**Background**
A packer of inhalers needs a two-bay gantry tray palletizing cell at the end of a filling line. It takes empty trays off a pallet in the right bay, fills them with inhalers and stacks them on a pallet in the left bay. Operators now do this by hand. We expect to build 20 cells a year.

**Goals**
- Carry a tray of up to 40 kg, at 1.4 m/s or more along the bay and 0.7 m/s or more in height.
- Serve two stacks of ten trays on each pallet.
- Lift products at 2.5 m/s or more. These axes must also bear 15 kg of later tooling.
- Let an operator change one pallet while the other bay works.
- Drop no tray if power or air fails.

**Constraints**
- Pallets: Euro, 1,200 x 800 x 144 mm, brought in end-on by hand truck, with a 16 mm base sheet.
- Trays: 800 x 600 x 137 mm, stacking at 125 mm, with a 30 mm rim band and 17 x 12 places at 44 mm.
- Inhalers: 36 mm in diameter, 90 mm high, 40 g.
- Carriers: 60 x 176 x 30 mm, four inhalers in a row at 44 mm. They arrive at the rear left and leave at the rear right, 975 mm above the floor, within 10 mm.
- Room: 3.3 m wide, 3.7 m deep and 2.8 m high, operator panel not counted. Mass up to 1,700 kg without pallets.
- The frame, whole or in parts, must pass an opening 1.7 m wide and 2.6 m high, for coating and transport.
- Safeguard distances to ISO 13855.
- Dry indoor hall; 400 V three-phase, 6 bar air. The control cabinet stands apart.

The maker is a special-machine builder with machining, fabrication, fitting and electrical shops. Suppliers offer castings, sheet work, mouldings, extrusions, printing, coating, heat treatment and standard automation parts.

# The design

## What the trays and stacks ask for

A tray on the base sheet stands at 160 mm; the top of a tenth tray is at 160 + 9 x 125 + 137 = 1,422 mm. The gripper must reach the lowest rim and carry a tray over a full stack. A 40 kg tray weighs 392 N, and its middle lies 505 mm from the arm's root. With a 22 kg arm acting near 0.4 m, the root takes 392 x 0.505 + 216 x 0.4 = 284 N m.

The masses of moving groups below are estimates, to be weighed.

## Layout: who moves what

| Choice | Taken | Rejected, and why |
|---|---|---|
| Tray handling | A gantry on each side wall, with a cantilever arm | An overhead bridge with a rising ram: 1,262 mm of lift above a tray top at 1,559 makes 2,821 mm, over the limit before any gripper. One bridge also ties both bays together. |
| Mast guidance | Two beams 1,210 mm apart | One beam with rails 80 mm apart: the arm's moment alone puts 284 / 0.08 = 3.6 kN on the rails, against 284 / 1.21 = 235 N |
| Filling | The table indexes across, the head moves in depth and height | A three-axis head over a fixed tray: the tray must cross between bays anyway, so that axis can also index the 704 mm of places |
| Product lift | The profile moves, its motor stays on the carriage | A motor that rides along adds 5.5 kg to 12 kg, and raises the energy at 3 m/s from 54 to 79 J |
| Frame | Two bays and a rear frame, bolted | One weldment is 2.9 m wide and 3.05 m deep, and cannot pass the opening |

The right gantry puts empties on the table behind the crossbeam. The table shuttles under the head, then to the left gantry. Inhaler tops stand at about 1,077 mm in both carrier and tray, so one 278 mm stroke serves both.

## Frame that comes apart

The corner posts are 101.6 mm square S235 tube with 3 mm walls, which hold the mass down. The worst wall rail, 38.1 x 101.6 x 3, spans 1,318 mm. A loaded gantry of 107 kg puts 1,050 N at its middle: 346 N m over 18,390 mm³ is 19 MPa in vertical bending, with 0.26 mm of sag. Welded pads are faced afterwards, because welding pulls the tubes out of line.

## One belt unit, used six times

Both travels, the table and the product travel use a 160 mm wide aluminium profile with two size 15 rails and two 50 mm AT10 belts. Each belt covers its rail and returns through a chamber. Long units give 1,559 mm between buffers; the product unit gives 959 mm.

Each mast has one rail. At full travel force the arm and tray twist it by 62 x 15.9 x 0.5 = about 490 N m, or 245 N m a block. Across a 15 mm rail that is 16 kN, over its 11.4 kN rating. Across the chosen 42 mm rail it is 5.8 kN, against 12.4 kN.

## Arm and jaws

Two 12.7 mm cheeks taper from 300 to 35 mm and have four windows each. The first window's upper chord, 32 x 12.7 mm, sees about 5 MPa, so stiffness and weight set the shape. Two jaws reach under the tray's rim with 13 mm lips. The lips bear the weight; the 140 N cylinders only close them. Tapered jaw ends enter between the tray's ribs and hold it along the travel.

## Drives, axis by axis

A 3 N m servo motor, 9 N m at peak, serves all seven servo axes. A pulley turn moves 160 mm. With 5:1 gearing and 96% efficiency, 9 N m gives 1,696 N; the tray lifts have 10:1.

| Axis | Moving, loaded | Steady need | Rated / peak | Speed |
|---|---|---|---|---|
| Tray travel | 107 kg | friction | 565 / 1,696 N | 1.6 m/s |
| Tray lift | 62 kg | 608 N | 1,131 / 1,450 N | 0.8 m/s |
| Table | 59 kg | friction | 565 / 1,696 N | 1.6 m/s |
| Product travel | 46 kg | friction | 565 / 1,696 N | 1.6 m/s |
| Product lift | 27 kg | 265 N | 565 / 1,000 N | 3.0 m/s; 1.6 with tooling |

The travel's peak is 43 N m at the coupling: above its 34 N m rating, below its 68 N m peak. A vertical shaft drives the lower beam from the upper one, so the mast cannot skew. Each motor has a 5 N m spring brake; on a tray lift it holds 1,960 N.

## Bringing inhalers under the head

Two belts, 200 mm apart, move carriers in and out, and air slides sweep them across at the ends. A fork centres each carrier under the head, which has four cups at 44 mm. Each cup holds 11 N; an inhaler weighs 0.4 N.

## Materials and processes at 20 cells a year

No piece repays a casting or moulding tool at this volume. Plates, bars and tubes keep plain outlines; extrusion is kept for pieces with one constant section.

| Pieces | Material | Process |
|---|---|---|
| Frame tubes, plates | S235 | sawn or laser-cut, welded, coated |
| Unit profiles, jaws, clamps, panel members | 6063-T6 | extruded, sawn, drilled; rail seats and jaw ends milled |
| End blocks, belt holders, coupling housings | 6061-T6 | milled |
| Carriage plates | 6061-T6 | routed from tooling plate |
| Arm cheeks, end caps, table plate | 6061-T6 | laser-cut, drilled |
| Pulley shafts, idler axles | C45 | bright bar; shafts turned at the ends, axles chamfered and cross-tapped |
| Curtain brackets, floor guides | stainless 304 | laser-cut, folded |
| Header panels, curtain covers | steel DC01 | laser-cut, covers folded, painted |
| Guards, hoods | polycarbonate | routed; hoods bent hot |
| Tray locators | acetal | milled |
| Column caps | PA12 | powder-printed |

Rails, belts, gearmotors, couplings, cylinders, sensors, light curtains and the touch PC are bought.

## Cables that travel

Energy chains run along each wall and mast, and to the table, product travel and product lift. The product travel's chain bends at 125 mm, about ten times its 12 mm motor cable. Each arm has its own valves and distribution board, so one signal cable and one air hose reach it. Fixed cables end in a box at the rear.

## Building and servicing

1. Weld and coat the three frames, bolt them together and level them.
2. Build and tension each belt unit on the bench.
3. Clamp down the table unit and build up its table.
4. On each wall, clamp on the lower beam, the upper beam with its motor, then the mast with its arm, and lay their chains.
5. Fit the product handler, rear belts and centring fork, then guards, curtains with their covers, and panel.
6. Set the floor guides and the rear connector box, and lay cables and hoses.

Side clamps release a whole unit. Belts are tensioned from outside, through the end caps.

## Check against the brief

| Target | Verdict |
|---|---|
| 40 kg tray | Met for the lift's drive: 608 N needed, 1,131 N rated. Jaws and their rails to be load-tested |
| Tray speeds | Met: 1.6 and 0.8 m/s |
| Ten trays, both stacks | Within the stroke, but close to the limit switches: 3 mm from a switch's middle at the lowest tray, 4.3 mm at the front stack and the table. Switching points to be tested; a switch that trips there must move outward |
| Product lift, 2.5 m/s | Met: 3.0 m/s |
| 15 kg tooling | Met for drive force, with the speed limited to 1.6 m/s, see below. At full travel force a guide block of the lift bears a side force of 15 x 36.9 x 0.55 / 0.23 + 27 x 36.9 / 2 = 1.8 kN, of 11.4 kN. The buyer must say whether 2.5 m/s is needed with tooling too: that takes buffers for 84 + 7 = 91 J plus the rotor's energy |
| Pallet change while working | Missed in part: a partition and a curtain for each bay keep the gantries apart, but each bay is open to the rear, under and over the crossbeam. Someone in an empty bay could reach the table or the product head, so guards must be added here and beside the crossbeam before release, with light curtains, at a distance to be worked out, where arm and mast pass. These must act only from when someone enters the bay until it is reset, or each tray would trip them |
| No dropped tray | To be tested: spring brakes, and check valves on the jaws |
| Carrier height | Met: 976.5 mm |
| Pallets, end-on | Not shown for every pallet: guides 804 mm apart leave 2 mm a side, and the pallets' width tolerance must be worked in |
| Supplies | Met: 400 V motors, 6 bar cylinders, and a terminal box for the separate cabinet |
| Room | Met: 2,984 x 3,494 x 2,504 mm, with the product lift at its upper buffer |
| Mass | Estimated at 1,465 kg; to be weighed |
| Frame pieces | Met: bays 1,452 mm wide and 2,240 high, rear frame 1,517 mm deep |
| ISO 13855 | Met by calculation at the front curtains: 2,000 mm/s x 0.126 s = 252 mm, and the tray keeps 500 even at the front buffer. The loop of the wall's cable chain, at half the speed, takes as long to stop and keeps 443 mm there; with the curtains 200 mm nearer it would miss by 9 mm. Stopping time to be measured. The open rear relies on the filling line's guards, whose distances the buyer must confirm |

Weak spots, all still open:

- **Product lift buffer.** It takes 55 J. With inhalers the lift has 54 J at full speed, and gravity adds 3 J going down: 57 J, too much. The limit switch must start the stop, but sees the end only 15 mm ahead, 5 ms at 3 m/s. A stronger buffer, or a speed limit no lower than 2.5 m/s, must be worked out before release, with the motor's rotor counted. With 15 kg of tooling the lift would have about 120 J, so the controller then limits it to 1.6 m/s: 35 J, and 7 J from gravity.
- **Table buffers.** They take 80 J and meet 76 J. That is too close for an estimated mass, so here too the limit switch must start the stop. If the weighed table and the rotor bring more than 80 J, stronger buffers or a lower speed are needed.
- **Mains failure.** The brake alone, once closed, needs about 0.17 s to stop a gantry. If someone reaches in at that moment, this takes 2,000 mm/s x 0.174 s = 348 mm. Curtains 170 mm before the frame would leave the cable chain's loop 243 mm, 105 too few, so they stand at 370 mm and leave it 443. Each further millisecond until the gantry stands takes 2 mm more, so the 95 mm to spare give the brake 47 ms to close; the whole stop is to be measured with a 40 kg tray before release. A folded cover closes the gap between each header and its curtain, with a lip that hangs 135 mm in front of the top beams. A 200 mm spacer behind the wall joint keeps the panel clear of the curtains. The room has 206 mm of depth left.

The model does not have the added guards and light curtains at the rear of the bays and beside the crossbeam yet.

design.py (build123d, millimetres) builds the pieces and their assembly, and ends with product, the parts list, where each made piece names the folder of its shop programs. Its other words: bodies: what moves as one, the first standing still; joins: how the copies of a body hold; joints: a tree, each at 0 in the pose drawn; stops: copies that meet at the end of a range; couples: gears, screws, belts and cables; cables: drawn only; order: each copy with the way it comes from, and how far; show: about six seconds of the product at work; stands: false if it is held, hung or bolted down; mounted: what a wall, door or bench holds; carries: the load of its use; yearly: how many are made in a year; spec: the ratings, loads, sizes and flows of such a product; drives: what moves each axis; tools: tool points with their payload. Part 1 of 5:

FILE: design.py
"""Two-bay tray palletizing cell: two side-wall gantries, a shuttle table and a product handler in a frame of three weldments."""
import math
from collections import defaultdict, namedtuple

from build123d import *


X, Y, Z = Vector(1, 0, 0), Vector(0, 1, 0), Vector(0, 0, 1)
UP, DOWN = (Align.CENTER, Align.CENTER, Align.MIN), (Align.CENTER, Align.CENTER, Align.MAX)
BOTH = (-1, 1)
PITCH = {3: 0.5, 4: 0.7, 5: 0.8, 6: 1, 8: 1.25, 10: 1.5, 12: 1.75, 16: 2}  # ISO metric coarse
CLEAR = {3: 3.4, 4: 4.5, 5: 5.5, 6: 6.6, 8: 9}  # ISO 273 clearance holes
SINK = {4: 8, 5: 10, 6: 11, 8: 15}  # counterbores for socket heads
CAP_HEAD = {3: (5.5, 2.5), 4: (7, 3), 5: (8.5, 4), 6: (10, 5), 8: (13, 6)}  # ISO 4762: head, key
RIVET_NUT = {5: (7, 11.5, 5), 6: (9, 14.5, 6.5), 8: (11, 17.5, 7)}  # hole, length, start of the thread; all grip walls to 3
BUTTON_HEAD = {4: (7.6, 2.2, 2.5), 5: (9.5, 2.75, 3), 6: (10.5, 3.3, 4)}  # ISO 7380: head, height, key
DOWEL, SHORT_DOWEL, LONG_DOWEL = (8, 24), (6, 16), (6, 32)  # ISO 2338
FIT, LEAD_IN = 0.02, 0.5  # a reamed or bored hole is so much under size to press, or over size to slide; chamfer at seats and shaft ends


# ---------------------------------------------------------------- features that many pieces share
def grid(xs, ys, zs):
    return [(x, y, z) for x in xs for y in ys for z in zs]


def pair(half, middle=0):
    return (middle - half, middle + half)


def spaced(count, pitch, middle=0):
    return [middle + (k - (count - 1) / 2) * pitch for k in range(count)]


def block(xs, ys, zs, mode=Mode.ADD):
    """A box between two values on each axis."""
    with Locations(tuple(sum(v) / 2 for v in (xs, ys, zs))):
        Box(*[abs(v[1] - v[0]) for v in (xs, ys, zs)], mode=mode)


def boss(points, way, d, length, mode=Mode.ADD):
    """Cylinders that start at the points and run that way."""
    with Locations(*[Plane(p, z_dir=way) for p in points]):
        Cylinder(d / 2, length, align=UP, mode=mode)


def holes(points, way, d, depth):
    """Holes that enter at the points and run that way. A hole at a thread's major diameter is tapped."""
    boss(points, way, d, depth, Mode.SUBTRACT)


def sunk_holes(points, way, size, depth, sink):
    """Clearance holes with a counterbore for a socket head."""
    holes(points, way, CLEAR[size], depth)
    holes(points, way, SINK[size], sink)


def mirrored(half):
    """The whole outline of a section that is symmetric about its second axis."""
    return half + [(-u, v) for u, v in reversed(half) if u]


def rect(us, vs):
    return [(us[0], vs[0]), (us[1], vs[0]), (us[1], vs[1]), (us[0], vs[1])]


def extrusion(section, length):
    """A length of profile along x, centred; section is its outline and its chambers, as (y, z)."""
    with BuildPart() as bar:
        with BuildSketch(Plane.YZ):
            Polygon(*section[0], align=None)
            for chamber in section[1]:
                Polygon(*chamber, align=None, mode=Mode.SUBTRACT)
        extrude(amount=length / 2, both=True)
    return bar.part


def thread(d, start, way, length, male=False, pitch=None):
    return {"male": male, "d": d, "pitch": pitch or PITCH[d], "from": list(start), "to": list(Vector(start) + way * length)}


def make_screw(d, length):
    """ISO 4762 socket cap screw."""
    head, key = CAP_HEAD[d]
    with BuildPart() as screw:
        Cylinder(head / 2, d, align=UP)
        Cylinder(d / 2, length, align=DOWN)
        with BuildSketch(Plane.XY.offset(d)):
            RegularPolygon(key / 2, 6, major_radius=False)
        extrude(amount=-0.55 * d, mode=Mode.SUBTRACT)
    return screw.part


def make_button_screw(d, length):
    """ISO 7380 button head screw."""
    head, high, key = BUTTON_HEAD[d]
    with BuildPart() as screw:
        Cone(head / 2, key * 0.75, high, align=UP)
        Cylinder(d / 2, length, align=DOWN)
        with BuildSketch(Plane.XY.offset(high)):
            RegularPolygon(key / 2, 6, major_radius=False)
        extrude(amount=-0.6 * high, mode=Mode.SUBTRACT)
    return screw.part


def make_rivet_nut(d):
    """Flush with the wall at z = 0; the bulge behind the wall is left off."""
    hole, length, plain = RIVET_NUT[d]
    with BuildPart() as nut:
        Cylinder(hole / 2, length, align=DOWN)
        holes([(0, 0, 0)], -Z, d, length)
        holes([(0, 0, 0)], -Z, d + 0.4, plain)
    return nut.part


# ---------------------------------------------------------------- linear units
# A unit lies along x, with z out of its belt face; the wide units are mounted on z = 0.
WIDE, MAST_W, MAST_BACK = 160, 80, -24  # widths of the twin unit and the mast; the mast's back
LONG, SHORT = 1900, 1300  # profile lengths
PROFILE_TOP, SIDE_WALL, TRACK = 58, 7.5, 40  # TRACK: rail and belt, off the twin unit's middle
CHANNEL_W = {WIDE: 58, MAST_W: 62}  # the opening that a belt covers
RETURN_W, RETURN_FLOOR, RAIL_WEB = 54, 4, 8  # the chamber for the belt's return run, and the web over it
GUIDE_TOP, SEAT_DEEP, SEAT_PLAY, LEDGE = 48, 1, 0.1, (25, 24)  # a rail lies in a milled seat; the mast's floor has a ledge for the chain's screws
GROOVE_Z, GROOVE_DEEP = (6, 12), 5  # side grooves for the clamps
AXLE_Z, END_L, END_H, CAP_T = 32.5, 100, 65, 7.94
END_SCREWS = {WIDE: [(0, 15), (0, 50)], MAST_W: [(-22, -10), (22, -10)]}  # (y, z)
END_DOWEL_IN, END_DOWEL_Z, DOWEL_HOLE = 6.5, 19.5, 10  # dowels between profile and end block: from the side, height, depth of their holes
WINDOW_W, WINDOW_H, WINDOW_R = 56, 59, 6  # pulley room in an end block
BELT_W = 50
BELT_PITCH, BELT_BACK, AT10, T10 = 10, 2, (7.3, 5, 2.5), (5.3, 3.5, 2.5)  # a tooth's root, tip and height
PULLEY_TEETH, PULLEY_OD, PULLEY_W, FLANGE_D, PULLEY_HUB = 16, 49.1, 54, 53, 36  # the hub fills the pulley room
LEAD = PULLEY_TEETH * BELT_PITCH  # travel a turn
BELT_TOP = AXLE_Z + PULLEY_OD / 2 + BELT_BACK
BEARING = (15, 32, 9)  # 6002-2RS
BEARING_SEAT, BEARING_IN, SHAFT_HOLE = BEARING[1] - FIT, BEARING[2] + LEAD_IN, 26  # a bearing's seat, N7, and its depth; way for the keyed shaft
SHAFT_D, SHAFT_OUT, STUB_D, STUB_L = 19.05, 2, 14, 28
SHAFT_SEAT = BEARING[0] + 0.01  # m5
AXLE_D, SLEEVE_D, AXLE_SLOT, TENSION_IN = 15.875, 22, (16, 64), 6  # the idlers' axle, its slot, and its two tension screws from the sides
KEY_W, KEY_L, KEY_DEEP = 6, 25, 3.5  # DIN 6885 A, under a pulley
STUB_KEY_W, STUB_KEY_L, STUB_KEY_DEEP, STUB_KEY_IN = 5, 16, 3, 10  # DIN 6885 A, under a coupling's hub; its middle from the tip
CLIP_GROOVE, CLIP_T = (14.3, 1.1), 1  # DIN 471 15 x 1
# Ball guides: the rail's width, its rows of screws and their pitch; the block's size, the length of its steel body, its thread and its holes
Guideway = namedtuple("Guideway", "rail_w rows pitch block body screw holes")
SIZE_15 = Guideway(15, (0,), 120, (61.4, 47, 24), 39.4, 5, grid(pair(15), pair(19), [0]))  # every second hole of the 60 pitch has a screw; the others are left off
WIDE_27 = Guideway(42, pair(12), 60, (72.8, 62, 27), 52, 6, grid(pair(16), pair(23), [0]))  # two blocks bear 840 N m about the rail; arm and tray give 490 at the travel's peak
GUIDEWAY = {WIDE: SIZE_15, MAST_W: WIDE_27}
RAIL_H, RAIL_SINK, RAIL_SHORTER, GUIDE_THREAD = 15, 5.3, 46, 8.9
GUIDE_L, GUIDE_H, GUIDE_HOLES = SIZE_15.block[0], SIZE_15.block[2], SIZE_15.holes
GUIDE_SPAN = {WIDE: 160, MAST_W: 240}  # between the guide blocks of a carriage
# A holder's nine teeth bear 2900 N, as do the eight in mesh on a pulley; a lift's brake pulls 1960 N at most.
HOLDER_L, HOLDER_W, HOLDER_SLOTS, HOLDER_NOSE, HOLDER_FLOOR, NECK_PLAY = 100, 77, 9, (6, 40, 8), 3, 0.8  # the nose's length, width and drop; under the screws' heads
HOLDER_SCREWS_X, HOLDER_SCREWS_Y, PACKER_SCREW, PACKER_T = {WIDE: pair(35), MAST_W: spaced(3, 35)}, pair(33), 35, 7.94  # about the holder's middle
BELT_PLAY, SLOT_W, SLOT_R, SLOT_DEEP = 0.6, AT10[0] + 0.2, 2.5, AT10[2] + 0.2
DECK = BELT_TOP + PACKER_T  # a carriage plate's underside
PLATE_T, PLATE_SINK = 15.88, 7.5  # carriage plates
BUFFERS = {"Buffer": (29, 30, 40), "Quill buffer": (39, 40, 55)}  # the foot's height, the pad's length, joules
BUFFER_L, BUFFER_W, BUFFER_PAD_H, BUFFER_GRIP, BUFFER_SCREWS, BUFFER_IN = 20, 48, 14, 17, pair(16), 12.5
SWITCH_D, SWITCH_GAP, SWITCH_OUT, SWITCH_Z = 8, 1.5, 18, 42
SWITCH_AHEAD = {WIDE: 35, MAST_W: 25}  # a limit switch sees the guide block so far before the buffer is touched
CLAMP_L, CLAMP_W, CLAMP_H, CLAMP_HOLES, CLAMP_SINK = 110, 20, 16, 70, 6.5
CLAMP_OUT = CLAMP_W / 2 + 0.3  # from the profile's side to a clamp's screws
HOUSING_L, HOUSING_BORE, HOUSING_SCREWS, HOUSING_DOWELS = 72, 48, grid(pair(43), pair(20), [0]), grid(pair(43), [0], [0])  # coupling housing
COUPLING_D, HUB_L, SPIDER_L, HUB_SCREW = 40, 20, 16, (14, 5, -10)  # jaw coupling size 19
GEAR_D, GEAR_L, GEAR_PILOT, GEAR_SCREWS = 70, 88, (52, 5), grid(pair(22), pair(22), [0])  # planetary gearbox
MOTOR_W, STATOR_L, BRAKE_L, ENCODER_L, MOTOR_SCREWS, SOCKET = 72, 130, 30, 35, grid(pair(29), pair(29), [0]), (49, 0, -20)
MOTOR_NM, MOTOR_PEAK_NM, GEAR_EFFICIENCY = 3, 9, 0.96


def tracks(width):
    return pair(TRACK) if width == WIDE else (0,)


def back(width):
    return 0 if width == WIDE else MAST_BACK


def rail_seat(width):
    return GUIDE_TOP - GUIDEWAY[width].block[2]


def holder_reach(width):
    """From a guide block's middle to the nose of its belt holder, which stands proud of the block's end."""
    return math.ceil(GUIDEWAY[width].block[0] / 2) + 1 + HOLDER_NOSE[0]


def holder_middle(width):
    return holder_reach(width) - HOLDER_L / 2


def stroke(width, length):
    """A carriage's travel from buffer to buffer."""
    return length - 2 * (BUFFER_IN + BUFFERS["Buffer"][1] + holder_reach(width)) - BUFFER_L - GUIDE_SPAN[width]


def switch_places(width, length):
    return pair(round((stroke(width, length) + GUIDE_SPAN[width] + GUIDEWAY[width].body) / 2 - SWITCH_AHEAD[width]))


def switch_length(width):
    return width / 2 - tracks(width)[-1] - GUIDEWAY[width].block[1] / 2 - SWITCH_GAP


def rail_holes(length, way=SIZE_15):
    return grid(spaced(int((length - 30) // way.pitch) + 1, way.pitch), way.rows, [0])


def end_dowels(width):
    return [(y, END_DOWEL_Z) for y in pair(width / 2 - END_DOWEL_IN)]


def tension_screws(width):
    return [(y, AXLE_Z) for y in pair(width / 2 - TENSION_IN)]


def unit_section(width):
    w, z0, lip, floor = width / 2, back(width), tracks(width)[-1] + CHANNEL_W[width] / 2, rail_seat(width) + SEAT_DEEP
    low, high = z0 + GROOVE_Z[0], z0 + GROOVE_Z[1]
    side = [(0, z0), (w, z0), (w, low), (w - GROOVE_DEEP, low), (w - GROOVE_DEEP, high), (w, high), (w, PROFILE_TOP),
            (lip, PROFILE_TOP), (lip, PROFILE_TOP - 5), (w - SIDE_WALL, PROFILE_TOP - 5)]
    returns = [rect(pair(RETURN_W / 2, y), (RETURN_FLOOR, rail_seat(width) - RAIL_WEB)) for y in tracks(width)]
    if width == WIDE:
        strip = TRACK - CHANNEL_W[WIDE] / 2
        return mirrored(side + [(w - SIDE_WALL, floor), (strip, floor), (strip, PROFILE_TOP), (0, PROFILE_TOP)]), returns + [rect(pair(strip - 4), (23, 42))]
    return mirrored(side + [(w - SIDE_WALL, LEDGE[1]), LEDGE, (LEDGE[0], floor), (0, floor)]), returns + [rect(pair(15), (z0 + 5, RETURN_FLOOR - 5))]


def make_unit_profile(width, length, more=()):
    """more: further holes, as (points, way, d, depth)."""
    way, seat = GUIDEWAY[width], rail_seat(width)
    with BuildPart() as profile:
        add(extrusion(unit_section(width), length))
        for y in tracks(width):
            block(pair(length / 2), pair(way.rail_w / 2 + SEAT_PLAY, y), (seat, seat + SEAT_DEEP), Mode.SUBTRACT)
            holes([(u, y + v, seat) for u, v, _ in rail_holes(length - RAIL_SHORTER, way)], -Z, 4, RAIL_WEB)
            holes(grid(pair(length / 2 - BUFFER_IN), [y + v for v in BUFFER_SCREWS], [seat + SEAT_DEEP]), -Z, 5, RAIL_WEB + SEAT_DEEP)
        for s in BOTH:
            holes([(s * length / 2, y, z) for y, z in END_SCREWS[width]], -X * s, 6, 20)
            holes([(s * length / 2, y, z) for y, z in end_dowels(width)], -X * s, SHORT_DOWEL[0] - FIT, DOWEL_HOLE)
            holes(grid(switch_places(width, length), [s * width / 2], [SWITCH_Z]), -Y * s, SWITCH_D, SIDE_WALL)
        for drilled in more:
            holes(*drilled)
    return profile.part


def end_block_body(width):
    """What both ends of a unit share, about the pulleys' axis; the profile is at -x."""
    with BuildPart() as end:
        block(pair(END_L / 2), pair(width / 2), (back(width), END_H))
        with BuildSketch(Plane.YZ):
            with Locations(*[(y, AXLE_Z) for y in tracks(width)]):
                RectangleRounded(WINDOW_W, WINDOW_H, WINDOW_R)
        extrude(amount=END_L / 2, both=True, mode=Mode.SUBTRACT)
        holes([(END_L / 2, y, z) for y, z in END_SCREWS[width]], -X, CLEAR[6], END_L)
        holes([(-END_L / 2, y, z) for y, z in end_dowels(width)], X, SHORT_DOWEL[0] + FIT, DOWEL_HOLE)
    return end.part


def make_end_block(width):
    """The drive's bearing housing; two dowels centre the coupling housing on either side."""
    wall = width / 2 - tracks(width)[-1] - WINDOW_W / 2
    with BuildPart() as end:
        add(end_block_body(width))
        holes([(0, -width / 2, AXLE_Z)], Y, SHAFT_HOLE, width)
        for s in BOTH:
            holes([(0, s * width / 2, AXLE_Z)], -Y * s, BEARING_SEAT, BEARING_IN)
            holes([(u, s * width / 2, AXLE_Z + v) for u, v, _ in HOUSING_SCREWS], -Y * s, 5, wall)
            holes([(u, s * width / 2, AXLE_Z + v) for u, v, _ in HOUSING_DOWELS], -Y * s, SHORT_DOWEL[0] - FIT, wall)
        chamfer([e for e in end.edges().filter_by(GeomType.CIRCLE) if e.radius > SHAFT_HOLE / 2 + 1 and abs(e.center().Y) > width / 2 - 0.1], LEAD_IN)
    return end.part


def make_idler_block(width):
    """The belt tensioner: two screws through the cap draw the idlers' axle along the slot, and set twin belts alike."""
    with BuildPart() as end:
        add(end_block_body(width))
        block((END_L / 2 - AXLE_SLOT[1], END_L / 2), pair(width / 2), pair(AXLE_SLOT[0] / 2, AXLE_Z), Mode.SUBTRACT)
    return end.part


def make_end_cap(width, idler=False):
    with BuildPart() as cap:
        with BuildSketch():
            with Locations(((back(width) + END_H) / 2, 0)):
                RectangleRounded(END_H - back(width), width, 2)
        extrude(amount=CAP_T)
        holes([(z, y, 0) for y, z in END_SCREWS[width] + tension_screws(width) * idler], Z, CLEAR[6], CAP_T)
    return cap.part


def make_idler_shaft(width):
    """It stands still; along z."""
    with BuildPart() as shaft:
        Cylinder(AXLE_D / 2, width + 2 * SHAFT_OUT)
        chamfer(shaft.edges().filter_by(GeomType.CIRCLE), LEAD_IN)
        holes([(AXLE_D / 2, 0, y) for y, _ in tension_screws(width)], -X, 6, AXLE_D)
    return shaft.part


def shaft_steps(width, stub):
    """(diameter, end) of each step of one half of a pulley shaft, outward from its middle."""
    seat = width / 2 - BEARING_IN
    clip = seat + BEARING[2]
    return [(SHAFT_D, seat), (SHAFT_SEAT, clip), (CLIP_GROOVE[0], clip + CLIP_GROOVE[1]), (SHAFT_SEAT, width / 2 + SHAFT_OUT)] + [(STUB_D, width / 2 + stub)] * bool(stub)


def stub_keys(width, stubs):
    return [s * (width / 2 + stub - STUB_KEY_IN) for s, stub in zip((1, -1), stubs) if stub]


def make_pulley_shaft(width, stubs):
    """Along z; stubs: how far its +z and its -z end stand out for a coupling."""
    with BuildPart() as shaft:
        with BuildSketch(Plane.XZ):
            for s, stub in zip((1, -1), stubs):
                for d, end in shaft_steps(width, stub):
                    if d != CLIP_GROOVE[0]:
                        Polygon(*rect((0, d / 2), sorted((0, s * end))), align=None)
                with Locations((CLIP_GROOVE[0] / 2, s * (shaft_steps(width, stub)[1][1] + CLIP_GROOVE[1] / 2))):
                    Rectangle(2, CLIP_GROOVE[1], align=(Align.MIN, Align.CENTER), mode=Mode.SUBTRACT)
        revolve(axis=Axis.Z)
        ends = shaft.edges().filter_by(GeomType.CIRCLE).sort_by(Axis.Z)
        chamfer([ends[0], ends[-1], *[e for e in ends if e.radius > SHAFT_D / 2 - 0.1]], LEAD_IN)
        with BuildSketch(Plane.YZ.offset(SHAFT_D / 2 - KEY_DEEP)):
            with Locations(*[(0, y) for y in tracks(width)]):
                SlotOverall(KEY_L, KEY_W, rotation=90)
        extrude(amount=KEY_DEEP, mode=Mode.SUBTRACT)
        for z in stub_keys(width, stubs):
            with BuildSketch(Plane.YZ.offset(STUB_D / 2 - STUB_KEY_DEEP)):
                with Locations((0, z)):
                    SlotOverall(STUB_KEY_L, STUB_KEY_W, rotation=90)
            extrude(amount=STUB_KEY_DEEP, mode=Mode.SUBTRACT)
    return shaft.part


def make_key(width, length):
    with BuildPart() as key:
        with BuildSketch():
            SlotOverall(length, width)
        extrude(amount=width)
    return key.part


def toothed_wheel(tooth, belt_w):
    root, tip, high = tooth
    with BuildPart() as wheel:
        with BuildSketch():
            Circle(PULLEY_OD / 2)
            with PolarLocations(PULLEY_OD / 2, PULLEY_TEETH):
                Polygon((0.5, root / 2 + 0.3), (-high - 0.1, tip / 2 + 0.1), (-high - 0.1, -tip / 2 - 0.1), (0.5, -root / 2 - 0.3), align=None, mode=Mode.SUBTRACT)
        extrude(amount=(belt_w + 1) / 2, both=True)
        for s in BOTH:
            boss([(0, 0, s * (belt_w + 1) / 2)], Z * s, FLANGE_D, 1)
        Cylinder(PULLEY_HUB / 2, PULLEY_W)
    return wheel.part


def make_pulley(tooth, belt_w):
    with BuildPart() as pulley:
        add(toothed_wheel(tooth, belt_w))
        Cylinder((SHAFT_D + FIT) / 2, PULLEY_W, mode=Mode.SUBTRACT)
        block((0, SHAFT_D / 2 - KEY_DEEP + KEY_W + 0.2), pair(KEY_W / 2), pair(PULLEY_W / 2), Mode.SUBTRACT)
        holes([(0, 0, 0)], X, 4, PULLEY_OD)
    return pulley.part


def make_idler_pulley():
    """It runs on its sleeve; the balls between them are left off."""
    with BuildPart() as pulley:
        add(toothed_wheel(AT10, BELT_W))
        Cylinder(SLEEVE_D / 2 + 0.05, PULLEY_W, mode=Mode.SUBTRACT)
    return pulley.part


def make_idler_sleeve():
    with BuildPart() as sleeve:
        Cylinder(SLEEVE_D / 2, WINDOW_W - 0.4)
        Cylinder(AXLE_D / 2 + FIT, WINDOW_W, mode=Mode.SUBTRACT)
    return sleeve.part


def make_set_screw():
    """ISO 4026 M4 x 8."""
    with BuildPart() as screw:
        Cylinder(2, 8, align=DOWN)
        with BuildSketch():
            RegularPolygon(1, 6, major_radius=False)
        extrude(amount=-2.5, mode=Mode.SUBTRACT)
    return screw.part


def make_ring(inside, outside, width):
    with BuildPart() as ring:
        Cylinder(outside / 2, width, align=UP)
        Cylinder(inside / 2, width, align=UP, mode=Mode.SUBTRACT)
    return ring.part


def make_circlip():
    with BuildPart() as clip:
        with BuildSketch():
            Circle(9.6)
            Circle(CLIP_GROOVE[0] / 2, mode=Mode.SUBTRACT)
            Rectangle(12, 2.5, align=(Align.MIN, Align.CENTER), mode=Mode.SUBTRACT)
        extrude(amount=CLIP_T)
    return clip.part


def make_belt(length):
    """The toothed belt round both pulleys of a unit. It is cut from the roll and ends in the two holders; it is drawn closed and without teeth."""
    with BuildPart() as belt:
        with BuildSketch(Plane.XZ):
            SlotCenterToCenter(length + END_L, PULLEY_OD + 2 * BELT_BACK)
            SlotCenterToCenter(length + END_L, PULLEY_OD, mode=Mode.SUBTRACT)
        extrude(amount=BELT_W / 2, both=True)
    return belt.part


def rail_outline(way, play):
    w, n, h = way.rail_w / 2 + play, way.rail_w / 2 - 2 + play, RAIL_H
    return mirrored([(0, -play), (w, -play), (w, 0.45 * h), (n, 0.58 * h), (n, 0.68 * h), (w, 0.8 * h), (w, h + play), (0, h + play)]), []


def make_rail(length, screws=None, way=SIZE_15):
    tops = [(x, y, RAIL_H) for x, y, _ in screws or rail_holes(length, way)]
    with BuildPart() as rail:
        add(extrusion(rail_outline(way, 0), length))
        holes(tops, -Z, CLEAR[4], RAIL_H)
        holes(tops, -Z, 7.5, RAIL_SINK)
    return rail.part


def guide_tops(way):
    return [(x, y, way.block[2]) for x, y, _ in way.holes]


def make_guide_block(way):
    """The size 15 block is flanged; the wide one is square."""
    length, width, high = way.block
    with BuildPart() as guide:
        block(pair(length / 2), pair(way.rail_w / 2 + 8.5), (4.3, high - 1))
        block(pair(way.body / 2), pair(width / 2), (high - GUIDE_THREAD if way == SIZE_15 else 4.3, high))
        add(extrusion(rail_outline(way, 0.05), length), mode=Mode.SUBTRACT)
        holes(guide_tops(way), -Z, way.screw, GUIDE_THREAD)
    return guide.part


def tooth_slots(middle, top, count, length):
    """The gaps for a belt's teeth, in the floor of its way."""
    with BuildSketch(Plane.XY.offset(top)) as gaps:
        with Locations((middle, 0)):
            with GridLocations(BELT_PITCH, 1, count, 1):
                RectangleRounded(SLOT_W, length, SLOT_R)
    extrude(gaps.sketch, amount=-BELT_BACK - SLOT_DEEP, mode=Mode.SUBTRACT)


def holder_neck(width):
    return CHANNEL_W[width] - 2 * NECK_PLAY


def make_belt_holder(width):
    """On a guide block, x toward the unit's end. It takes a belt's end by its teeth, rises beside the belt to carry the plate, and meets the buffer with its nose."""
    way, reach, neck, belt, top = GUIDEWAY[width], holder_reach(width), holder_neck(width) / 2, BELT_TOP - GUIDE_TOP, DECK - GUIDE_TOP
    ends, middle = (reach - HOLDER_L, reach), holder_middle(width)
    with BuildPart() as holder:
        block(ends, pair(neck), (0, belt))
        block(ends, pair(HOLDER_W / 2), (belt, top))
        block((reach - HOLDER_NOSE[0], reach), pair(HOLDER_NOSE[1] / 2), (-HOLDER_NOSE[2], 0))
        block(ends, pair((BELT_W + BELT_PLAY) / 2), (belt - BELT_BACK, top), Mode.SUBTRACT)
        tooth_slots(middle, belt, HOLDER_SLOTS, BELT_W + BELT_PLAY)
        sunk_holes([(x, y, top) for x, y, _ in way.holes], -Z, way.screw, top, top - HOLDER_FLOOR)
        holes(grid([middle + x for x in HOLDER_SCREWS_X[width]], HOLDER_SCREWS_Y, [top]), -Z, 5, PACKER_T)
    return holder.part


def carriage_holes(width):
    """The screws into each belt holder and its packer."""
    screws_at = grid(HOLDER_SCREWS_X[width], HOLDER_SCREWS_Y, [0]) + [(PACKER_SCREW, 0, 0)]
    return [(s * (GUIDE_SPAN[width] / 2 + holder_middle(width) + u), y + v, PLATE_T) for s in BOTH for y in tracks(width) for u, v, _ in screws_at]


def make_buffer(kind):
    high = BUFFERS[kind][0]
    with BuildPart() as foot:
        Box(BUFFER_L, BUFFER_W, high, align=UP)
        sunk_holes(grid([0], BUFFER_SCREWS, [high]), -Z, 5, high, high - BUFFER_GRIP)
    return foot.part


def make_buffer_pad(kind):
    """Bonded to the foot's face, over the rail."""
    high, length, _ = BUFFERS[kind]
    with BuildPart() as pad:
        block((BUFFER_L / 2, BUFFER_L / 2 + length), pair(BUFFER_W / 2), (high - BUFFER_PAD_H, high))
    return pad.part


def make_limit_switch(length):
    """length: from its lock nut to its face."""
    with BuildPart() as switch:
        Cylinder(SWITCH_D / 2, length, align=DOWN)
        with BuildSketch():
            RegularPolygon(6.5, 6, major_radius=False)
        extrude(amount=4)
        Cylinder(SWITCH_D / 2 - 0.3, SWITCH_OUT, align=UP)
    return switch.part


def clamp_section():
    nose = -CLAMP_OUT - GROOVE_DEEP + 0.5
    return [(-CLAMP_W / 2, 0.4), (CLAMP_W / 2 - 4, 0.4), (CLAMP_W / 2 - 4, 0), (CLAMP_W / 2, 0), (CLAMP_W / 2, CLAMP_H), (-CLAMP_W / 2, CLAMP_H),
            (-CLAMP_W / 2, GROOVE_Z[1] - 0.5), (nose, GROOVE_Z[1] - 0.5), (nose, GROOVE_Z[0]), (-CLAMP_W / 2, GROOVE_Z[0])], []


def make_clamp():
    """Side clamp, along y: its nose (-x) bears in a profile's groove, its heel on the pad."""
    with BuildPart() as clamp:
        with BuildSketch(Plane.XZ):
            Polygon(*clamp_section()[0], align=None)
        extrude(amount=CLAMP_L / 2, both=True)
        sunk_holes(grid([0], pair(CLAMP_HOLES / 2), [CLAMP_H]), -Z, 6, CLAMP_H, CLAMP_SINK)
    return clamp.part


# ---------------------------------------------------------------- servo drives, each along z from the end block's side
def make_coupling_housing():
    with BuildPart() as housing:
        Box(END_L, END_H, HOUSING_L, align=UP)
        holes([(0, 0, 0)], Z, HOUSING_BORE, HOUSING_L)
        holes([(0, 0, HOUSING_L)], -Z, GEAR_PILOT[0], GEAR_PILOT[1] + 0.5)
        holes(HOUSING_SCREWS, Z, CLEAR[5], HOUSING_L)
        holes(HOUSING_DOWELS, Z, SHORT_DOWEL[0] + FIT, DOWEL_HOLE)
        sunk_holes(GEAR_SCREWS, Z, 5, HOUSING_L, 10)
        chamfer(housing.edges().filter_by(GeomType.CIRCLE).group_by(Axis.Z)[-1].sort_by(SortBy.RADIUS)[-1], LEAD_IN)
    return housing.part


def jaws(count, start, play):
    """The sketch of a coupling's jaws, or of its spider's gaps."""
    with BuildSketch() as sketch:
        with PolarLocations(0, count, start):
            half = 7.5 + play
            Polygon((8, -2.5 - play), (COUPLING_D / 2, -half), (COUPLING_D / 2 + 2, 0), (COUPLING_D / 2, half), (8, 2.5 + play), align=None)
        Circle(COUPLING_D / 2 + play * 10, mode=Mode.INTERSECT)
    return sketch.sketch


def make_coupling_hub(bore):
    """Clamping hub: slit, with a screw across the slit, and keyed if it goes on a stub; the jaws stand on z = 0."""
    with BuildPart() as hub:
        Cylinder(COUPLING_D / 2, HUB_L, align=DOWN)
        extrude(jaws(2, 90, 0), amount=SPIDER_L - 2)
        holes([(0, 0, 0)], -Z, bore, HUB_L)
        block((0, COUPLING_D), pair(0.6), (-HUB_L, SPIDER_L), Mode.SUBTRACT)
        holes([HUB_SCREW], Y, SINK[6], 20)
        holes([HUB_SCREW], -Y, CLEAR[6], HUB_SCREW[1])
        holes([HUB_SCREW], -Y, 6, 25)
        if bore == STUB_D:
            block((STUB_KEY_DEEP - STUB_KEY_W - bore / 2 - 0.3, 0), pair(STUB_KEY_W / 2), (-HUB_L, 0), Mode.SUBTRACT)
    return hub.part


def make_coupling_spider():
    with BuildPart() as spider:
        Cylinder(COUPLING_D / 2 - 0.5, SPIDER_L - 4)
        extrude(jaws(4, 0, 0.02), amount=SPIDER_L, both=True, mode=Mode.SUBTRACT)
    return spider.part


def make_gearbox():
    with BuildPart() as gear:
        Cylinder(GEAR_D / 2, GEAR_L, align=UP)
        Cylinder(GEAR_PILOT[0] / 2 - 0.02, GEAR_PILOT[1], align=DOWN)
        with BuildSketch(Plane.XY.offset(GEAR_L)):
            RectangleRounded(MOTOR_W, MOTOR_W, 5)
        extrude(amount=-22)
        holes([(0, 0, -GEAR_PILOT[1])], Z, 20.1, GEAR_L + GEAR_PILOT[1])
        holes([(0, 0, 22)], Z, 56, 40)
        holes(GEAR_SCREWS, Z, 5, 12)
    return gear.part


def make_gear_output():
    """Output shaft with its key, and planet carrier."""
    length = HOUSING_L - STUB_L - SPIDER_L
    with BuildPart() as output:
        Cylinder(STUB_D / 2, length, align=DOWN)
        block((0, STUB_D / 2 - STUB_KEY_DEEP + STUB_KEY_W), pair(STUB_KEY_W / 2), pair(STUB_KEY_L / 2, STUB_KEY_IN - length))
        boss([(0, 0, -GEAR_PILOT[1])], Z, 20, 30)
        boss([(0, 0, 22.2)], Z, 52, 16)
        boss([tuple(Vector(17, 0, 38).rotate(Axis.Z, 120 * k)) for k in range(3)], Z, 20, 20)
    return output.part


def make_stator():
    """The motor's housing with its windings, on the gearbox's flange."""
    with BuildPart() as stator:
        with BuildSketch():
            RectangleRounded(MOTOR_W, MOTOR_W, 5)
        extrude(amount=STATOR_L)
        with BuildSketch(Plane.XY.offset(8)):
            with GridLocations(MOTOR_W, MOTOR_W, 2, 2):
                RectangleRounded(26, 26, 6)
        extrude(amount=STATOR_L, mode=Mode.SUBTRACT)
        boss([(x, y, 8) for x, y, _ in MOTOR_SCREWS], Z, 8.5, 5)
        holes([(0, 0, 0)], Z, 15.1, STATOR_L)
        holes([(0, 0, 15)], Z, 36, STATOR_L - 30)
    return stator.part


def make_rotor():
    """Sun pinion, shaft and magnets."""
    with BuildPart() as rotor:
        boss([(0, 0, 39 - GEAR_L)], Z, 13, 30)
        boss([(0, 0, -25)], Z, 15, STATOR_L + BRAKE_L + 40)
        boss([(0, 0, 15.2)], Z, 35, STATOR_L - 30.4)
    return rotor.part


def make_brake():
    with BuildPart() as brake:
        with BuildSketch():
            RectangleRounded(MOTOR_W - 2, MOTOR_W - 2, 14)
            Circle(7.6, mode=Mode.SUBTRACT)
        extrude(amount=BRAKE_L)
    return brake.part


def make_encoder():
    """The encoder's cover, with the angled socket for the motor's one cable."""
    with BuildPart() as encoder:
        with BuildSketch():
            RectangleRounded(MOTOR_W, MOTOR_W, 14)
        extrude(amount=ENCODER_L)
        chamfer(encoder.faces().sort_by(Axis.Z)[-1].edges(), 3)
        holes([(0, 0, 0)], Z, 15.2, 17)
        block((MOTOR_W / 2, SOCKET[0] + 11), pair(11), (2, 26))
        boss([(SOCKET[0], 0, 2)], -Z, 20, 2 - SOCKET[2])
    return encoder.part


# ---------------------------------------------------------------- frame
# Tube sections are stock sizes: (width, depth, wall).
POST, HALF_POST, WALL_POST = (101.6, 101.6, 3), (63.5, 101.6, 3), (50.8, 101.6, 3)
WALL_RAIL, LEG, BED, BEARER, STUB = (38.1, 101.6, 3), (120.65, 120.65, 3), (63.5, 127, 4.76), (63.5, 63.5, 3), (38.1, 63.5, 3)
DEEP = POST[1]
BAY_X, OPENING_X, OUTER_X = 655, 1350, 1350 + POST[0]  # a bay's middle; inner and outer face of the corner posts
MID_Y, REAR_Y, STAND_Y = 1420, 2350, 2950  # front faces of the rows of posts
FOOT_H, FOOT_D, NUT_H, FOOT_PLATE_T, TUBE_CAP_T = 35, 80, 14.8, 15.88, 4.76
FOOT_ANCHORS = pair(28)  # holes for the site's M8 anchors
UNDER_Z = 50
BASE_Z = UNDER_Z + FOOT_PLATE_T  # where the tubes begin
POST_TOP, FRAME_TOP, HEADER_Z = 2290, 2260, 1865
SILL_Z, BEAM_Z, CENTRE_RAIL_Z, TOP_RAIL_Z = 240, (540, 1750), 1325, 2200
PAD_T, PAD_STOCK, PAD_L, PAD_W = 12.7, 15.88, 130, 220  # pads are milled to one plane after welding
JOINT, JOINT_FLANGE_T, JOINT_SCREWS = (63.5, 190), 9.53, grid(pair(12), pair(75), [0])  # where the rear frame bolts to the bays
JOINT_T = PAD_T + JOINT_FLANGE_T
REAR_RAIL_X, REAR_RAIL_Y = OPENING_X - JOINT_T, REAR_Y + DEEP - HALF_POST[0] / 2
SEAM_SCREWS_Y, SEAM_Z = spaced(3, 590, (DEEP + MID_Y) / 2), (SILL_Z, CENTRE_RAIL_Z, TOP_RAIL_Z)  # the bays bolt together through their centre rails
WALL_RAIL_X = OPENING_X + PAD_T + WALL_RAIL[0] / 2
BEAM_Y, LONG_PADS, SHORT_PADS = 1155, spaced(4, 570), spaced(3, 540)  # a travel beam's middle; pads along a unit
CROSS_TOP, CROSS_END, LEG_X = 1450, 1100, (295, 1100 - LEG[0] / 2)
CROSS_Y = MID_Y + DEEP / 2
TABLE_Y, BED_TOP, BED_L, BED_LEG_X = 1950, 790 - PAD_T, 2000, 835
BELT_BED_Z = 915  # top of the rear rail and the bearers
PRODUCT_Y, PRODUCT_Z, BRIDGE_X = 2330, 1680, PAD_T + WALL_POST[0] / 2  # product travel unit
CENTRE_FOOT_X = 42
HEADER_PANEL_X, HEADER_PANEL_Z, HEADER_PANEL_T = (32, 1378), (1893, 2232), 1.9
HEADER_MID_X, HEADER_SCREW_PITCH, HEADER_SCREW_OFF = (HALF_POST[0] + OPENING_X) / 2, 570, 21
HEADER_RAIL_Z = (HEADER_Z + HALF_POST[0] / 2, FRAME_TOP - HALF_POST[0] / 2)
HEADER_SCREWS = grid(spaced(3, HEADER_SCREW_PITCH, HEADER_MID_X), (HEADER_RAIL_Z[0] + HEADER_SCREW_OFF, HEADER_RAIL_Z[1] - HEADER_SCREW_OFF), [0])
PIVOT_X, PIVOT_Z, PIVOT_SCREWS = -1290, 2080, grid(pair(48), pair(48), [0])  # wall joint of the panel's arm
PIVOT_REACH = 200  # the spacer behind the wall joint keeps the panel before the curtains
GUARD_T, GUARD_Z, BATTEN_W, BATTEN_T, BATTEN_SCREWS_Z = 5, (170, 2252), 76.2, 12.7, spaced(4, 620, 1211)
GUARD_GAP = 5  # between a pane's edge and the middle batten's screws
CURTAIN_Z, CURTAIN_SCREWS_Z, CURTAIN_WEB_X, RECEIVER_LEAD, SENDER_LEAD_Z = (20, 1950), spaced(4, 560, 985), 1472, (77, 2016), 110
HEADER_HOLE = 13  # for a receiver's lead
BRACKETS = {"Outer curtain bracket": (60, 36), "Centre curtain bracket": (31, 18)}  # flange; its screws off the web's outside
TROUGH_Z, TROUGH_X, TROUGH_W, TROUGH_H, TROUGH_T = 1010, 1315.6, 68, 40, 1.9
CHAIN_SCREWS = pair(15)
PARTITION_Z, PARTITION_LAP = ((SILL_Z, CENTRE_RAIL_Z), (CENTRE_RAIL_Z, TOP_RAIL_Z)), 30  # rails that each pane spans; screws off the rails' middle
PARTITION_SCREWS_Y = spaced(3, 560, (DEEP + MID_Y) / 2)
SHELF_X, SHELF_Y, SHELF_Z, SHELF_T, SHELF_ANCHOR = (-1000, 150), (1595, TABLE_Y - BED[1] / 2), 733, 6.35, (50, 1615)
CONVEYOR_Y, CONVEYOR_BOLTS, SLIDE_Y, SLIDE_FOOT = (2600, 2800), pair(45), (2460, 2940), 30  # rear belts and their slides
STAND_POST_X, STAND_TIE_X, CARRIER_SENSOR_Z, SENSOR_SCREWS, EARTH_DROP = PAD_T + POST[0] / 2, 150, 998, pair(25), 25
DISTRIBUTOR, DISTRIBUTOR_AT, DISTRIBUTOR_SCREWS = (210, 32, 18), (-30, 1140), pair(96)  # on the stand's post: across, height
HEAD_X, FORK_SCREWS = -122.9, pair(20)  # the pick station, under the product head
HOOD_W, HOOD_Z, HOOD_R, HOOD_SCREW_Z, HOOD_SCREWS = 630, (870, 1252), 60, 892, (pair(250), pair(25))  # over each slide; its screws in front and behind
BOX_X, BOX_SIZE, VALVE_SCREWS, VALVES_X = 600, (420, 100, 220), pair(55), 350  # connector box and valves on the rear rails
BOX_SCREWS = pair(BOX_SIZE[0] / 2 + 22)
NUT5, NUT6, NUT8 = (RIVET_NUT[d][0] for d in (5, 6, 8))  # the tubes' walls are too thin to tap, and take rivet nuts


def tube(section, length):
    """A length of tube up from z = 0."""
    w, h, wall = section
    with BuildPart() as stock:
        with BuildSketch():
            RectangleRounded(w, h, 2 * wall)
            RectangleRounded(w - 2 * wall, h - 2 * wall, wall, mode=Mode.SUBTRACT)
        extrude(amount=length)
    return stock.part


def on_wall(section, way, points):
    return [(-way.X * section[0] / 2, u, v) if way.X else (u, -way.Y * section[1] / 2, v) for u, v in points]


def make_tube(section, length, *drilled):
    """drilled: (way in, d, [(across, along), ...]) for holes in one wall."""
    with BuildPart() as member:
        add(tube(section, length))
        for way, d, points in drilled:
            holes(on_wall(section, way, points), way, d, section[2])
    return member.part


def above_base(across, heights):
    return [(across, z - BASE_Z) for z in heights]


BEARER_L = STAND_Y - REAR_Y - DEEP
SEAM_BOLTS = [(0, y - DEEP) for y in SEAM_SCREWS_Y]
BEARER_BOLTS = [(0, y + v - REAR_Y - DEEP) for y in CONVEYOR_Y for v in CONVEYOR_BOLTS]
TUBES = {  # section, length, holes
    "Corner post": (POST, POST_TOP - TUBE_CAP_T - BASE_Z, (-X, NUT6, above_base(0, BATTEN_SCREWS_Z)),
                    *[(Y * s, NUT6, above_base(CURTAIN_WEB_X - BRACKETS["Outer curtain bracket"][1] - OPENING_X - POST[0] / 2, CURTAIN_SCREWS_Z)) for s in BOTH]),
    "Wall post": (WALL_POST, FRAME_TOP - TUBE_CAP_T - BASE_Z, (-X, NUT6, above_base(0, BATTEN_SCREWS_Z))),
    "Centre post": (HALF_POST, FRAME_TOP - TUBE_CAP_T - BASE_Z, *[(Y * s, NUT6, above_base(BRACKETS["Centre curtain bracket"][1] - HALF_POST[0] / 2, CURTAIN_SCREWS_Z)) for s in BOTH]),
    "Wall rail": (WALL_RAIL, REAR_Y - DEEP),
    "Header rail": (HALF_POST, OPENING_X - HALF_POST[0], (Y, NUT5, [(HEADER_SCREW_OFF, x - HALF_POST[0]) for x in spaced(3, HEADER_SCREW_PITCH, HEADER_MID_X)])),
    "Centre rail": (WALL_POST, MID_Y - DEEP, (X, NUT5, [(u, y - DEEP) for u in pair(PARTITION_LAP) for y in PARTITION_SCREWS_Y]), (-X, NUT8, SEAM_BOLTS)),
    "Right centre rail": (WALL_POST, MID_Y - DEEP, (X, CLEAR[8], SEAM_BOLTS), (-X, SINK[8], SEAM_BOLTS)),
    "Crossbeam": (LEG, CROSS_END - HALF_POST[0], (Y, NUT5, [(u, 35) for u in SENSOR_SCREWS])),
    "Crossbeam leg": (LEG, CROSS_TOP - LEG[0] - BASE_Z),
    "Pallet stop": (WALL_RAIL, CROSS_END - LEG_X[0] + LEG[0] / 2),
    "Rear rail": (HALF_POST, 2 * REAR_RAIL_X, (Y, NUT6, [(0, REAR_RAIL_X + BOX_X + u) for u in BOX_SCREWS]), (X, NUT6, [(EARTH_DROP, REAR_RAIL_X + BOX_X)])),
    "Belt rail": (HALF_POST, 2 * REAR_RAIL_X, (Y, NUT5, [(0, REAR_RAIL_X + x) for x in [VALVES_X + u for u in VALVE_SCREWS] + [HEAD_X + u for u in FORK_SCREWS]]),
                  (-X, NUT5, [(BELT_BED_Z - DEEP / 2 - HOOD_SCREW_Z, REAR_RAIL_X + x + u) for x in pair(BED_LEG_X) for u in HOOD_SCREWS[0]])),
    "Table bed": (BED, BED_L),
    "Bed leg": (LEG, BED_TOP - BED[0] - BASE_Z),
    "Bed tie": (HALF_POST, REAR_Y + DEEP - HALF_POST[0] - TABLE_Y - LEG[1] / 2),
    "Stand leg": (POST, BELT_BED_Z - BASE_Z, (-Y, NUT5, [(u, HOOD_SCREW_Z - BASE_Z) for u in HOOD_SCREWS[1]])),
    "Stand post": (POST, PRODUCT_Z + DEEP / 2 + 10 - BASE_Z, (Y, NUT5, [(u, CARRIER_SENSOR_Z - BASE_Z) for u in SENSOR_SCREWS]),
                   (Y, NUT5, above_base(DISTRIBUTOR_AT[0], [DISTRIBUTOR_AT[1] + u for u in DISTRIBUTOR_SCREWS]))),
    "Stand rail": (WALL_RAIL, 2 * BED_LEG_X + POST[0]),
    "Stand tie": (HALF_POST, STAND_Y - WALL_RAIL[0] - REAR_Y - DEEP),
    "Bearer": (BEARER, BEARER_L, (Y, CLEAR[6], BEARER_BOLTS), (-Y, SINK[6] + 1, BEARER_BOLTS),
               (Y, NUT5, [(u, y - REAR_Y - DEEP) for u in pair(15) for y in (SLIDE_Y[0] + SLIDE_FOOT, SLIDE_Y[1] - SLIDE_FOOT)])),
    "Bridge": (WALL_POST, STAND_Y - MID_Y - DEEP - JOINT_T),
    "Pivot tube": (BEARER, PIVOT_REACH - 2 * JOINT_FLANGE_T),
    "Front trough stub": (STUB, OPENING_X - TROUGH_X + TROUGH_W / 2, (-X, NUT5, [(u, TROUGH_W / 2) for u in CHAIN_SCREWS])),
    "Rear trough stub": (STUB, OUTER_X - WALL_POST[0] - TROUGH_X + TROUGH_W / 2, (-X, NUT5, [(u, TROUGH_W / 2) for u in CHAIN_SCREWS])),
}


def make_plate(w, h, t, r, *drilled):
    """A rectangular plate on z = 0; drilled: (d, points)."""
    with BuildPart() as plate:
        with BuildSketch():
            RectangleRounded(w, h, r)
        extrude(amount=t)
        for d, points in drilled:
            holes([(p[0], p[1], 0) for p in points], Z, d, t)
    return plate.part


def clamp_holes(width):
    return grid(pair(CLAMP_HOLES / 2), pair(width / 2 + CLAMP_OUT), [0])


def header_holes(left):
    """About the panel's middle, seen from the front."""
    mid = sum(HEADER_PANEL_X) / 2, sum(HEADER_PANEL_Z) / 2
    at = lambda x, z: ((mid[0] - x) if left else (x - mid[0]), z - mid[1])
    pivot = [(CLEAR[6], [at(-PIVOT_X + u, PIVOT_Z + v) for u, v, _ in PIVOT_SCREWS]), (30, [at(-PIVOT_X, PIVOT_Z)])]
    return [(CLEAR[5], [at(x, z) for x, z, _ in HEADER_SCREWS]), (HEADER_HOLE, [at(*RECEIVER_LEAD)])] + pivot * left


def span(ends):
    return ends[1] - ends[0]


def middle(ends):
    return sum(ends) / 2


GUARD_Y = {"Front guard": (12, CROSS_Y - GUARD_GAP), "Rear guard": (CROSS_Y + GUARD_GAP, REAR_Y + DEEP - 12)}
PARTITION_W = MID_Y - DEEP - 20
HATCH_Y, HATCH_Z, HATCH_RIM = (170, 950), (1400, 2130), 45
FLOOR_PLATE_W, FLOOR_GUIDE_Y, FLOOR_GUIDE_T, FLOOR_GUIDE_H, GUIDE_PLAY, FLARE = 60, (130, 1365), 4.76, 100, 2, (70, 170)
FLOOR_ANCHORS = pair(480)  # holes for the site's M10 anchors
BARREL_D, BARREL_OUT, PALLET_SENSOR_Y, PALLET_SENSOR_L = 18, 52, 285, 4.3  # M18 sensors; a light barrier between the guides sees the pallet's front blocks


def partition_holes(rails):
    return grid([y - (DEEP + MID_Y) / 2 for y in PARTITION_SCREWS_Y], pair(span(rails) / 2 - PARTITION_LAP), [0])


HATCH_SCREWS = grid(pair((span(HATCH_Y) - HATCH_RIM) / 2), pair((span(HATCH_Z) - HATCH_RIM) / 2), [0])
HATCH_OFF = ((DEEP + MID_Y) / 2 - middle(HATCH_Y), middle(HATCH_Z) - middle(PARTITION_Z[1]))
PLATES = {  # width, height, thickness, corner radius, holes
    "Post foot plate": (*POST[:2], FOOT_PLATE_T, 2 * POST[2], (16, [(0, 0)])),
    "Wall foot plate": (*WALL_POST[:2], FOOT_PLATE_T, 2 * WALL_POST[2], (16, [(0, 0)])),
    "Centre foot plate": (*HALF_POST[:2], FOOT_PLATE_T, 2 * HALF_POST[2], (16, [(CENTRE_FOOT_X - HALF_POST[0] / 2, 0)])),
    "Leg foot plate": (*LEG[:2], FOOT_PLATE_T, 2 * LEG[2], (16, [(0, 0)])),
    "Post cap": (*POST[:2], TUBE_CAP_T, 2 * POST[2]),
    "Wall post cap": (*WALL_POST[:2], TUBE_CAP_T, 2 * WALL_POST[2]),
    "Centre post cap": (*HALF_POST[:2], TUBE_CAP_T, 2 * HALF_POST[2]),
    "Crossbeam cap": (*LEG[:2], TUBE_CAP_T, 2 * LEG[2]),
    "Pad": (PAD_L, PAD_W, PAD_T, 5, (6, clamp_holes(WIDE))),
    "Joint pad": (*JOINT, PAD_T, 5, (8, JOINT_SCREWS)),
    "Joint flange": (*JOINT, JOINT_FLANGE_T, 5, (CLEAR[8], JOINT_SCREWS)),
    "Pivot backing": (118, span(HEADER_RAIL_Z) - HALF_POST[0], 7.94, 2, (6, [(u, v + PIVOT_Z - middle(HEADER_RAIL_Z)) for u, v, _ in PIVOT_SCREWS]), (30, [(0, PIVOT_Z - middle(HEADER_RAIL_Z))])),
    **{name: (128, 128, JOINT_FLANGE_T, 14, (d, PIVOT_SCREWS), (30, [(0, 0)])) for name, d in (("Pivot rear plate", CLEAR[6]), ("Pivot front plate", 6))},
    "Chain shelf": (span(SHELF_X), span(SHELF_Y), SHELF_T, 10, (5, [(SHELF_ANCHOR[0] - middle(SHELF_X) + u, SHELF_ANCHOR[1] - middle(SHELF_Y)) for u in pair(20)])),
    "Right header panel": (span(HEADER_PANEL_X), span(HEADER_PANEL_Z), HEADER_PANEL_T, 2, *header_holes(False)),
    "Left header panel": (span(HEADER_PANEL_X), span(HEADER_PANEL_Z), HEADER_PANEL_T, 2, *header_holes(True)),
    "Front guard": (span(GUARD_Y["Front guard"]), span(GUARD_Z), GUARD_T, 5, (9, grid([DEEP / 2 - middle(GUARD_Y["Front guard"])], spaced(4, 620), [0]))),
    "Rear guard": (span(GUARD_Y["Rear guard"]), span(GUARD_Z), GUARD_T, 5, (9, grid([REAR_Y + DEEP / 2 - middle(GUARD_Y["Rear guard"])], spaced(4, 620), [0]))),
    "Lower partition": (PARTITION_W, span(PARTITION_Z[0]) - PARTITION_LAP, GUARD_T, 5, (CLEAR[6], partition_holes(PARTITION_Z[0]))),
    "Upper partition": (PARTITION_W, span(PARTITION_Z[1]) - PARTITION_LAP, GUARD_T, 5, (CLEAR[6], partition_holes(PARTITION_Z[1])),
                        (CLEAR[6], [(HATCH_OFF[0] + u, HATCH_OFF[1] + v) for u, v, _ in HATCH_SCREWS])),
    "Floor plate": (span(FLOOR_GUIDE_Y) - 40, FLOOR_PLATE_W, FLOOR_GUIDE_T, 3, (11, [(x, 0) for x in FLOOR_ANCHORS])),
    "Belt packer": (HOLDER_L, BELT_W, PACKER_T, 2, (5, [(PACKER_SCREW, 0)])),  # lies on a belt's back, and keeps its teeth in the holder
}


def make_hatch_frame():
    with BuildPart() as hatch:
        with BuildSketch():
            RectangleRounded(span(HATCH_Y), span(HATCH_Z), 3)
            RectangleRounded(span(HATCH_Y) - 2 * HATCH_RIM, span(HATCH_Z) - 2 * HATCH_RIM, 5, mode=Mode.SUBTRACT)
        extrude(amount=6.35)
        holes(HATCH_SCREWS, Z, 5, 6.35)
    return hatch.part


def make_batten():
    with BuildPart() as batten:
        Box(BATTEN_T, BATTEN_W, span(GUARD_Z))
        holes([(BATTEN_T / 2, 0, z - middle(GUARD_Z)) for z in BATTEN_SCREWS_Z], -X, CLEAR[6], BATTEN_T)
    return batten.part


def make_foot_stud():
    with BuildPart() as stud:
        boss([(0, 0, FOOT_H)], Z, 16, 80)
        with BuildSketch(Plane.XY.offset(FOOT_H)):
            RegularPolygon(12, 6, major_radius=False)
        extrude(amount=-9)
        boss([(0, 0, 8)], Z, 14, FOOT_H - 8)
    return stud.part

def make_foot_base():
    with BuildPart() as base:
        with BuildSketch(Plane.XZ):
            Polygon((0, 0), (FOOT_D / 2, 0), (FOOT_D / 2, 5), (18, 14), (15, 18), (7, 18), (7, 8), (0, 8), align=None)
        revolve(axis=Axis.Z)
        holes(grid([0], FOOT_ANCHORS, [0]), Z, CLEAR[8], FOOT_H)
    return base.part


def make_barrel_sensor(length):
    """M18 x 1; length: from its lock nut to its lens."""
    with BuildPart() as sensor:
        Cylinder(BARREL_D / 2, length, align=DOWN)
        with BuildSketch():
            RegularPolygon(12, 6, major_radius=False)
        extrude(amount=4)
        Cylinder(BARREL_D / 2 - 0.5, BARREL_OUT, align=UP)
        holes([(0, 0, -length)], Z, BARREL_D - 5, 0.5)
    return sensor.part


def make_nut(d, flats, high):
    with BuildPart() as nut:
        with BuildSketch():
            RegularPolygon(flats / 2, 6, major_radius=False)
            Circle(d / 2, mode=Mode.SUBTRACT)
        extrude(amount=high)
    return nut.part


# ---------------------------------------------------------------- folded sheet
SLIDE_Z, SLIDE_W, SLIDER_H = 295, 40, 12  # rodless cylinders over the belts, from the bearers
UPRIGHT_T, PADDLE_DROP, PADDLE_W = 4.76, 185, 120


def make_folded(corners, t, r, width, *drilled):
    """Sheet folded along y; corners: its middle line as (x, z); r: inside radius; drilled: (d, way, points on the middle line's planes)."""
    with BuildPart() as sheet:
        with BuildSketch(Plane.XZ):
            with BuildLine() as line:
                FilletPolyline(*corners, radius=r + t / 2)
                offset(amount=t / 2, side=Side.BOTH, kind=Kind.INTERSECTION)
            make_face()
            for end, inner in ((corners[0], corners[1]), (corners[-1], corners[-2])):
                with Locations(Location(end, math.degrees(math.atan2(end[1] - inner[1], end[0] - inner[0])))):
                    Rectangle(t, 2 * t, align=(Align.MIN, Align.CENTER), mode=Mode.SUBTRACT)
        extrude(amount=width / 2, both=True)
        for d, way, points in drilled:
            holes([Vector(p) - way * t for p in points], way, d, 2 * t)
    return sheet.part


# ---------------------------------------------------------------- pallets, trays and inhalers: the customer's
PALLET, PALLET_Y, SHEET_H = (800, 1200, 144), 170, 16  # EPAL 1
TRAY, TRAY_PITCH, TRAY_BAND, TRAY_WALL, TRAY_RIB = (800, 600, 137), 125, 30, 17, 4
TRAY_NEST, TRAY_END_RIB = TRAY[2] - TRAY_PITCH, 110  # the upright ribs on the short sides, off the middle
STACKS = {"right": (7, 8), "left": (3, 2)}
STACK_Y = (PALLET_Y + TRAY[1] / 2, PALLET_Y + 1.5 * TRAY[1])
PLACES, PLACE_PITCH, INHALER_D, INHALER_H, TRAY_FLOOR = (17, 12), 44, 36, 90, 6
CARRIER, CARRIER_R, CARRIER_FLOOR, POCKET_D, POCKET_LEAD = (60, 176, 30), 8, 10, INHALER_D + 1, 1.5


def make_pallet():
    w, length, high = PALLET
    with BuildPart() as pallet:
        for x, board in ((-350, 100), (0, 145), (350, 100)):
            block(pair(board / 2, x), pair(length / 2), (0, 22))
            for y in spaced(3, (length - 145) / 2):
                block(pair(board / 2, x), pair(72.5, y), (22, 100))
        for y in spaced(3, (length - 145) / 2):
            block(pair(w / 2), pair(72.5, y), (100, 122))
        for x, board in ((-327.5, 145), (-163.5, 100), (0, 145), (163.5, 100), (327.5, 145)):
            block(pair(board / 2, x), pair(length / 2), (122, high))
    return pallet.part


def make_base_sheet():
    with BuildPart() as sheet:
        with BuildSketch():
            RectangleRounded(*PALLET[:2], 12)
        extrude(amount=SHEET_H + TRAY_NEST - 2)
        for y in pair(TRAY[1] / 2):
            block(pair(TRAY[0] / 2 - 21), pair(TRAY[1] / 2 - 21, y), (SHEET_H, SHEET_H + TRAY_NEST), Mode.SUBTRACT)
        for x in spaced(8, 95):
            block(pair(44, x), pair(PALLET[1] / 2 - 10), (0, SHEET_H - 2), Mode.SUBTRACT)
    return sheet.part


def make_tray():
    w, d, h = TRAY[0] / 2, TRAY[1] / 2, TRAY[2]
    band = h - TRAY_BAND
    with BuildPart() as tray:
        with BuildSketch():
            RectangleRounded(2 * w - 46, 2 * d - 46, 10)
        extrude(amount=TRAY_NEST)
        chamfer(tray.faces().sort_by(Axis.Z)[0].edges(), 3)
        block(pair(w - TRAY_WALL), pair(d - TRAY_WALL), (TRAY_NEST, h))
        for z in (TRAY_NEST, band, h - TRAY_RIB):
            block(pair(w), pair(d), (z, z + TRAY_RIB))
        with BuildSketch(Plane.XZ):  # the waisted corner ribs
            for s in BOTH:
                waist = [(350, TRAY_NEST), (w, TRAY_NEST), (w, 24), (w - 13, 52), (w - 13, 72), (w, band - 4), (w, h), (350, h)]
                Polygon(*[(s * x, z) for x, z in waist][::s], align=None)
        ribs = extrude(amount=d, both=True, mode=Mode.PRIVATE)
        for y in pair(d - TRAY_WALL / 2):
            add(ribs & Pos(0, y, 0) * Box(3 * w, TRAY_WALL, 3 * h, mode=Mode.PRIVATE))
        for x, heights in ((118, (TRAY_NEST, h)), (153, (TRAY_NEST, band)), (228, (band, h))):
            for s in BOTH:
                block(pair(TRAY_RIB / 2, s * x), pair(d), heights)
        for s in BOTH:
            block((s * 228, s * 350), pair(d), pair(1.5, band + TRAY_BAND / 2))
            block(pair(w), pair(TRAY_RIB / 2, s * TRAY_END_RIB), (TRAY_NEST, h))
        block(pair(w - 21), pair(d - 21), (TRAY_NEST + TRAY_RIB, h), Mode.SUBTRACT)
        block(pair(w - 26), pair(d - 26), (3, h), Mode.SUBTRACT)
        with BuildSketch(Plane.YZ):  # hand holes
            with Locations((0, band - 22)):
                RectangleRounded(120, 32, 10)
        extrude(amount=w, both=True, mode=Mode.SUBTRACT)
    return tray.part


def make_inhalers(columns, rows, sheet):
    """Inhalers that stand on a locating sheet."""
    with BuildPart() as load:
        Box(columns * PLACE_PITCH - 2, rows * PLACE_PITCH - 2, sheet, align=UP)
        for d, high in ((INHALER_D, INHALER_H - 8), (INHALER_D - 10, INHALER_H)):
            with BuildSketch():
                with GridLocations(PLACE_PITCH, PLACE_PITCH, columns, rows):
                    Circle(d / 2)
            extrude(amount=high + sheet)
    return load.part
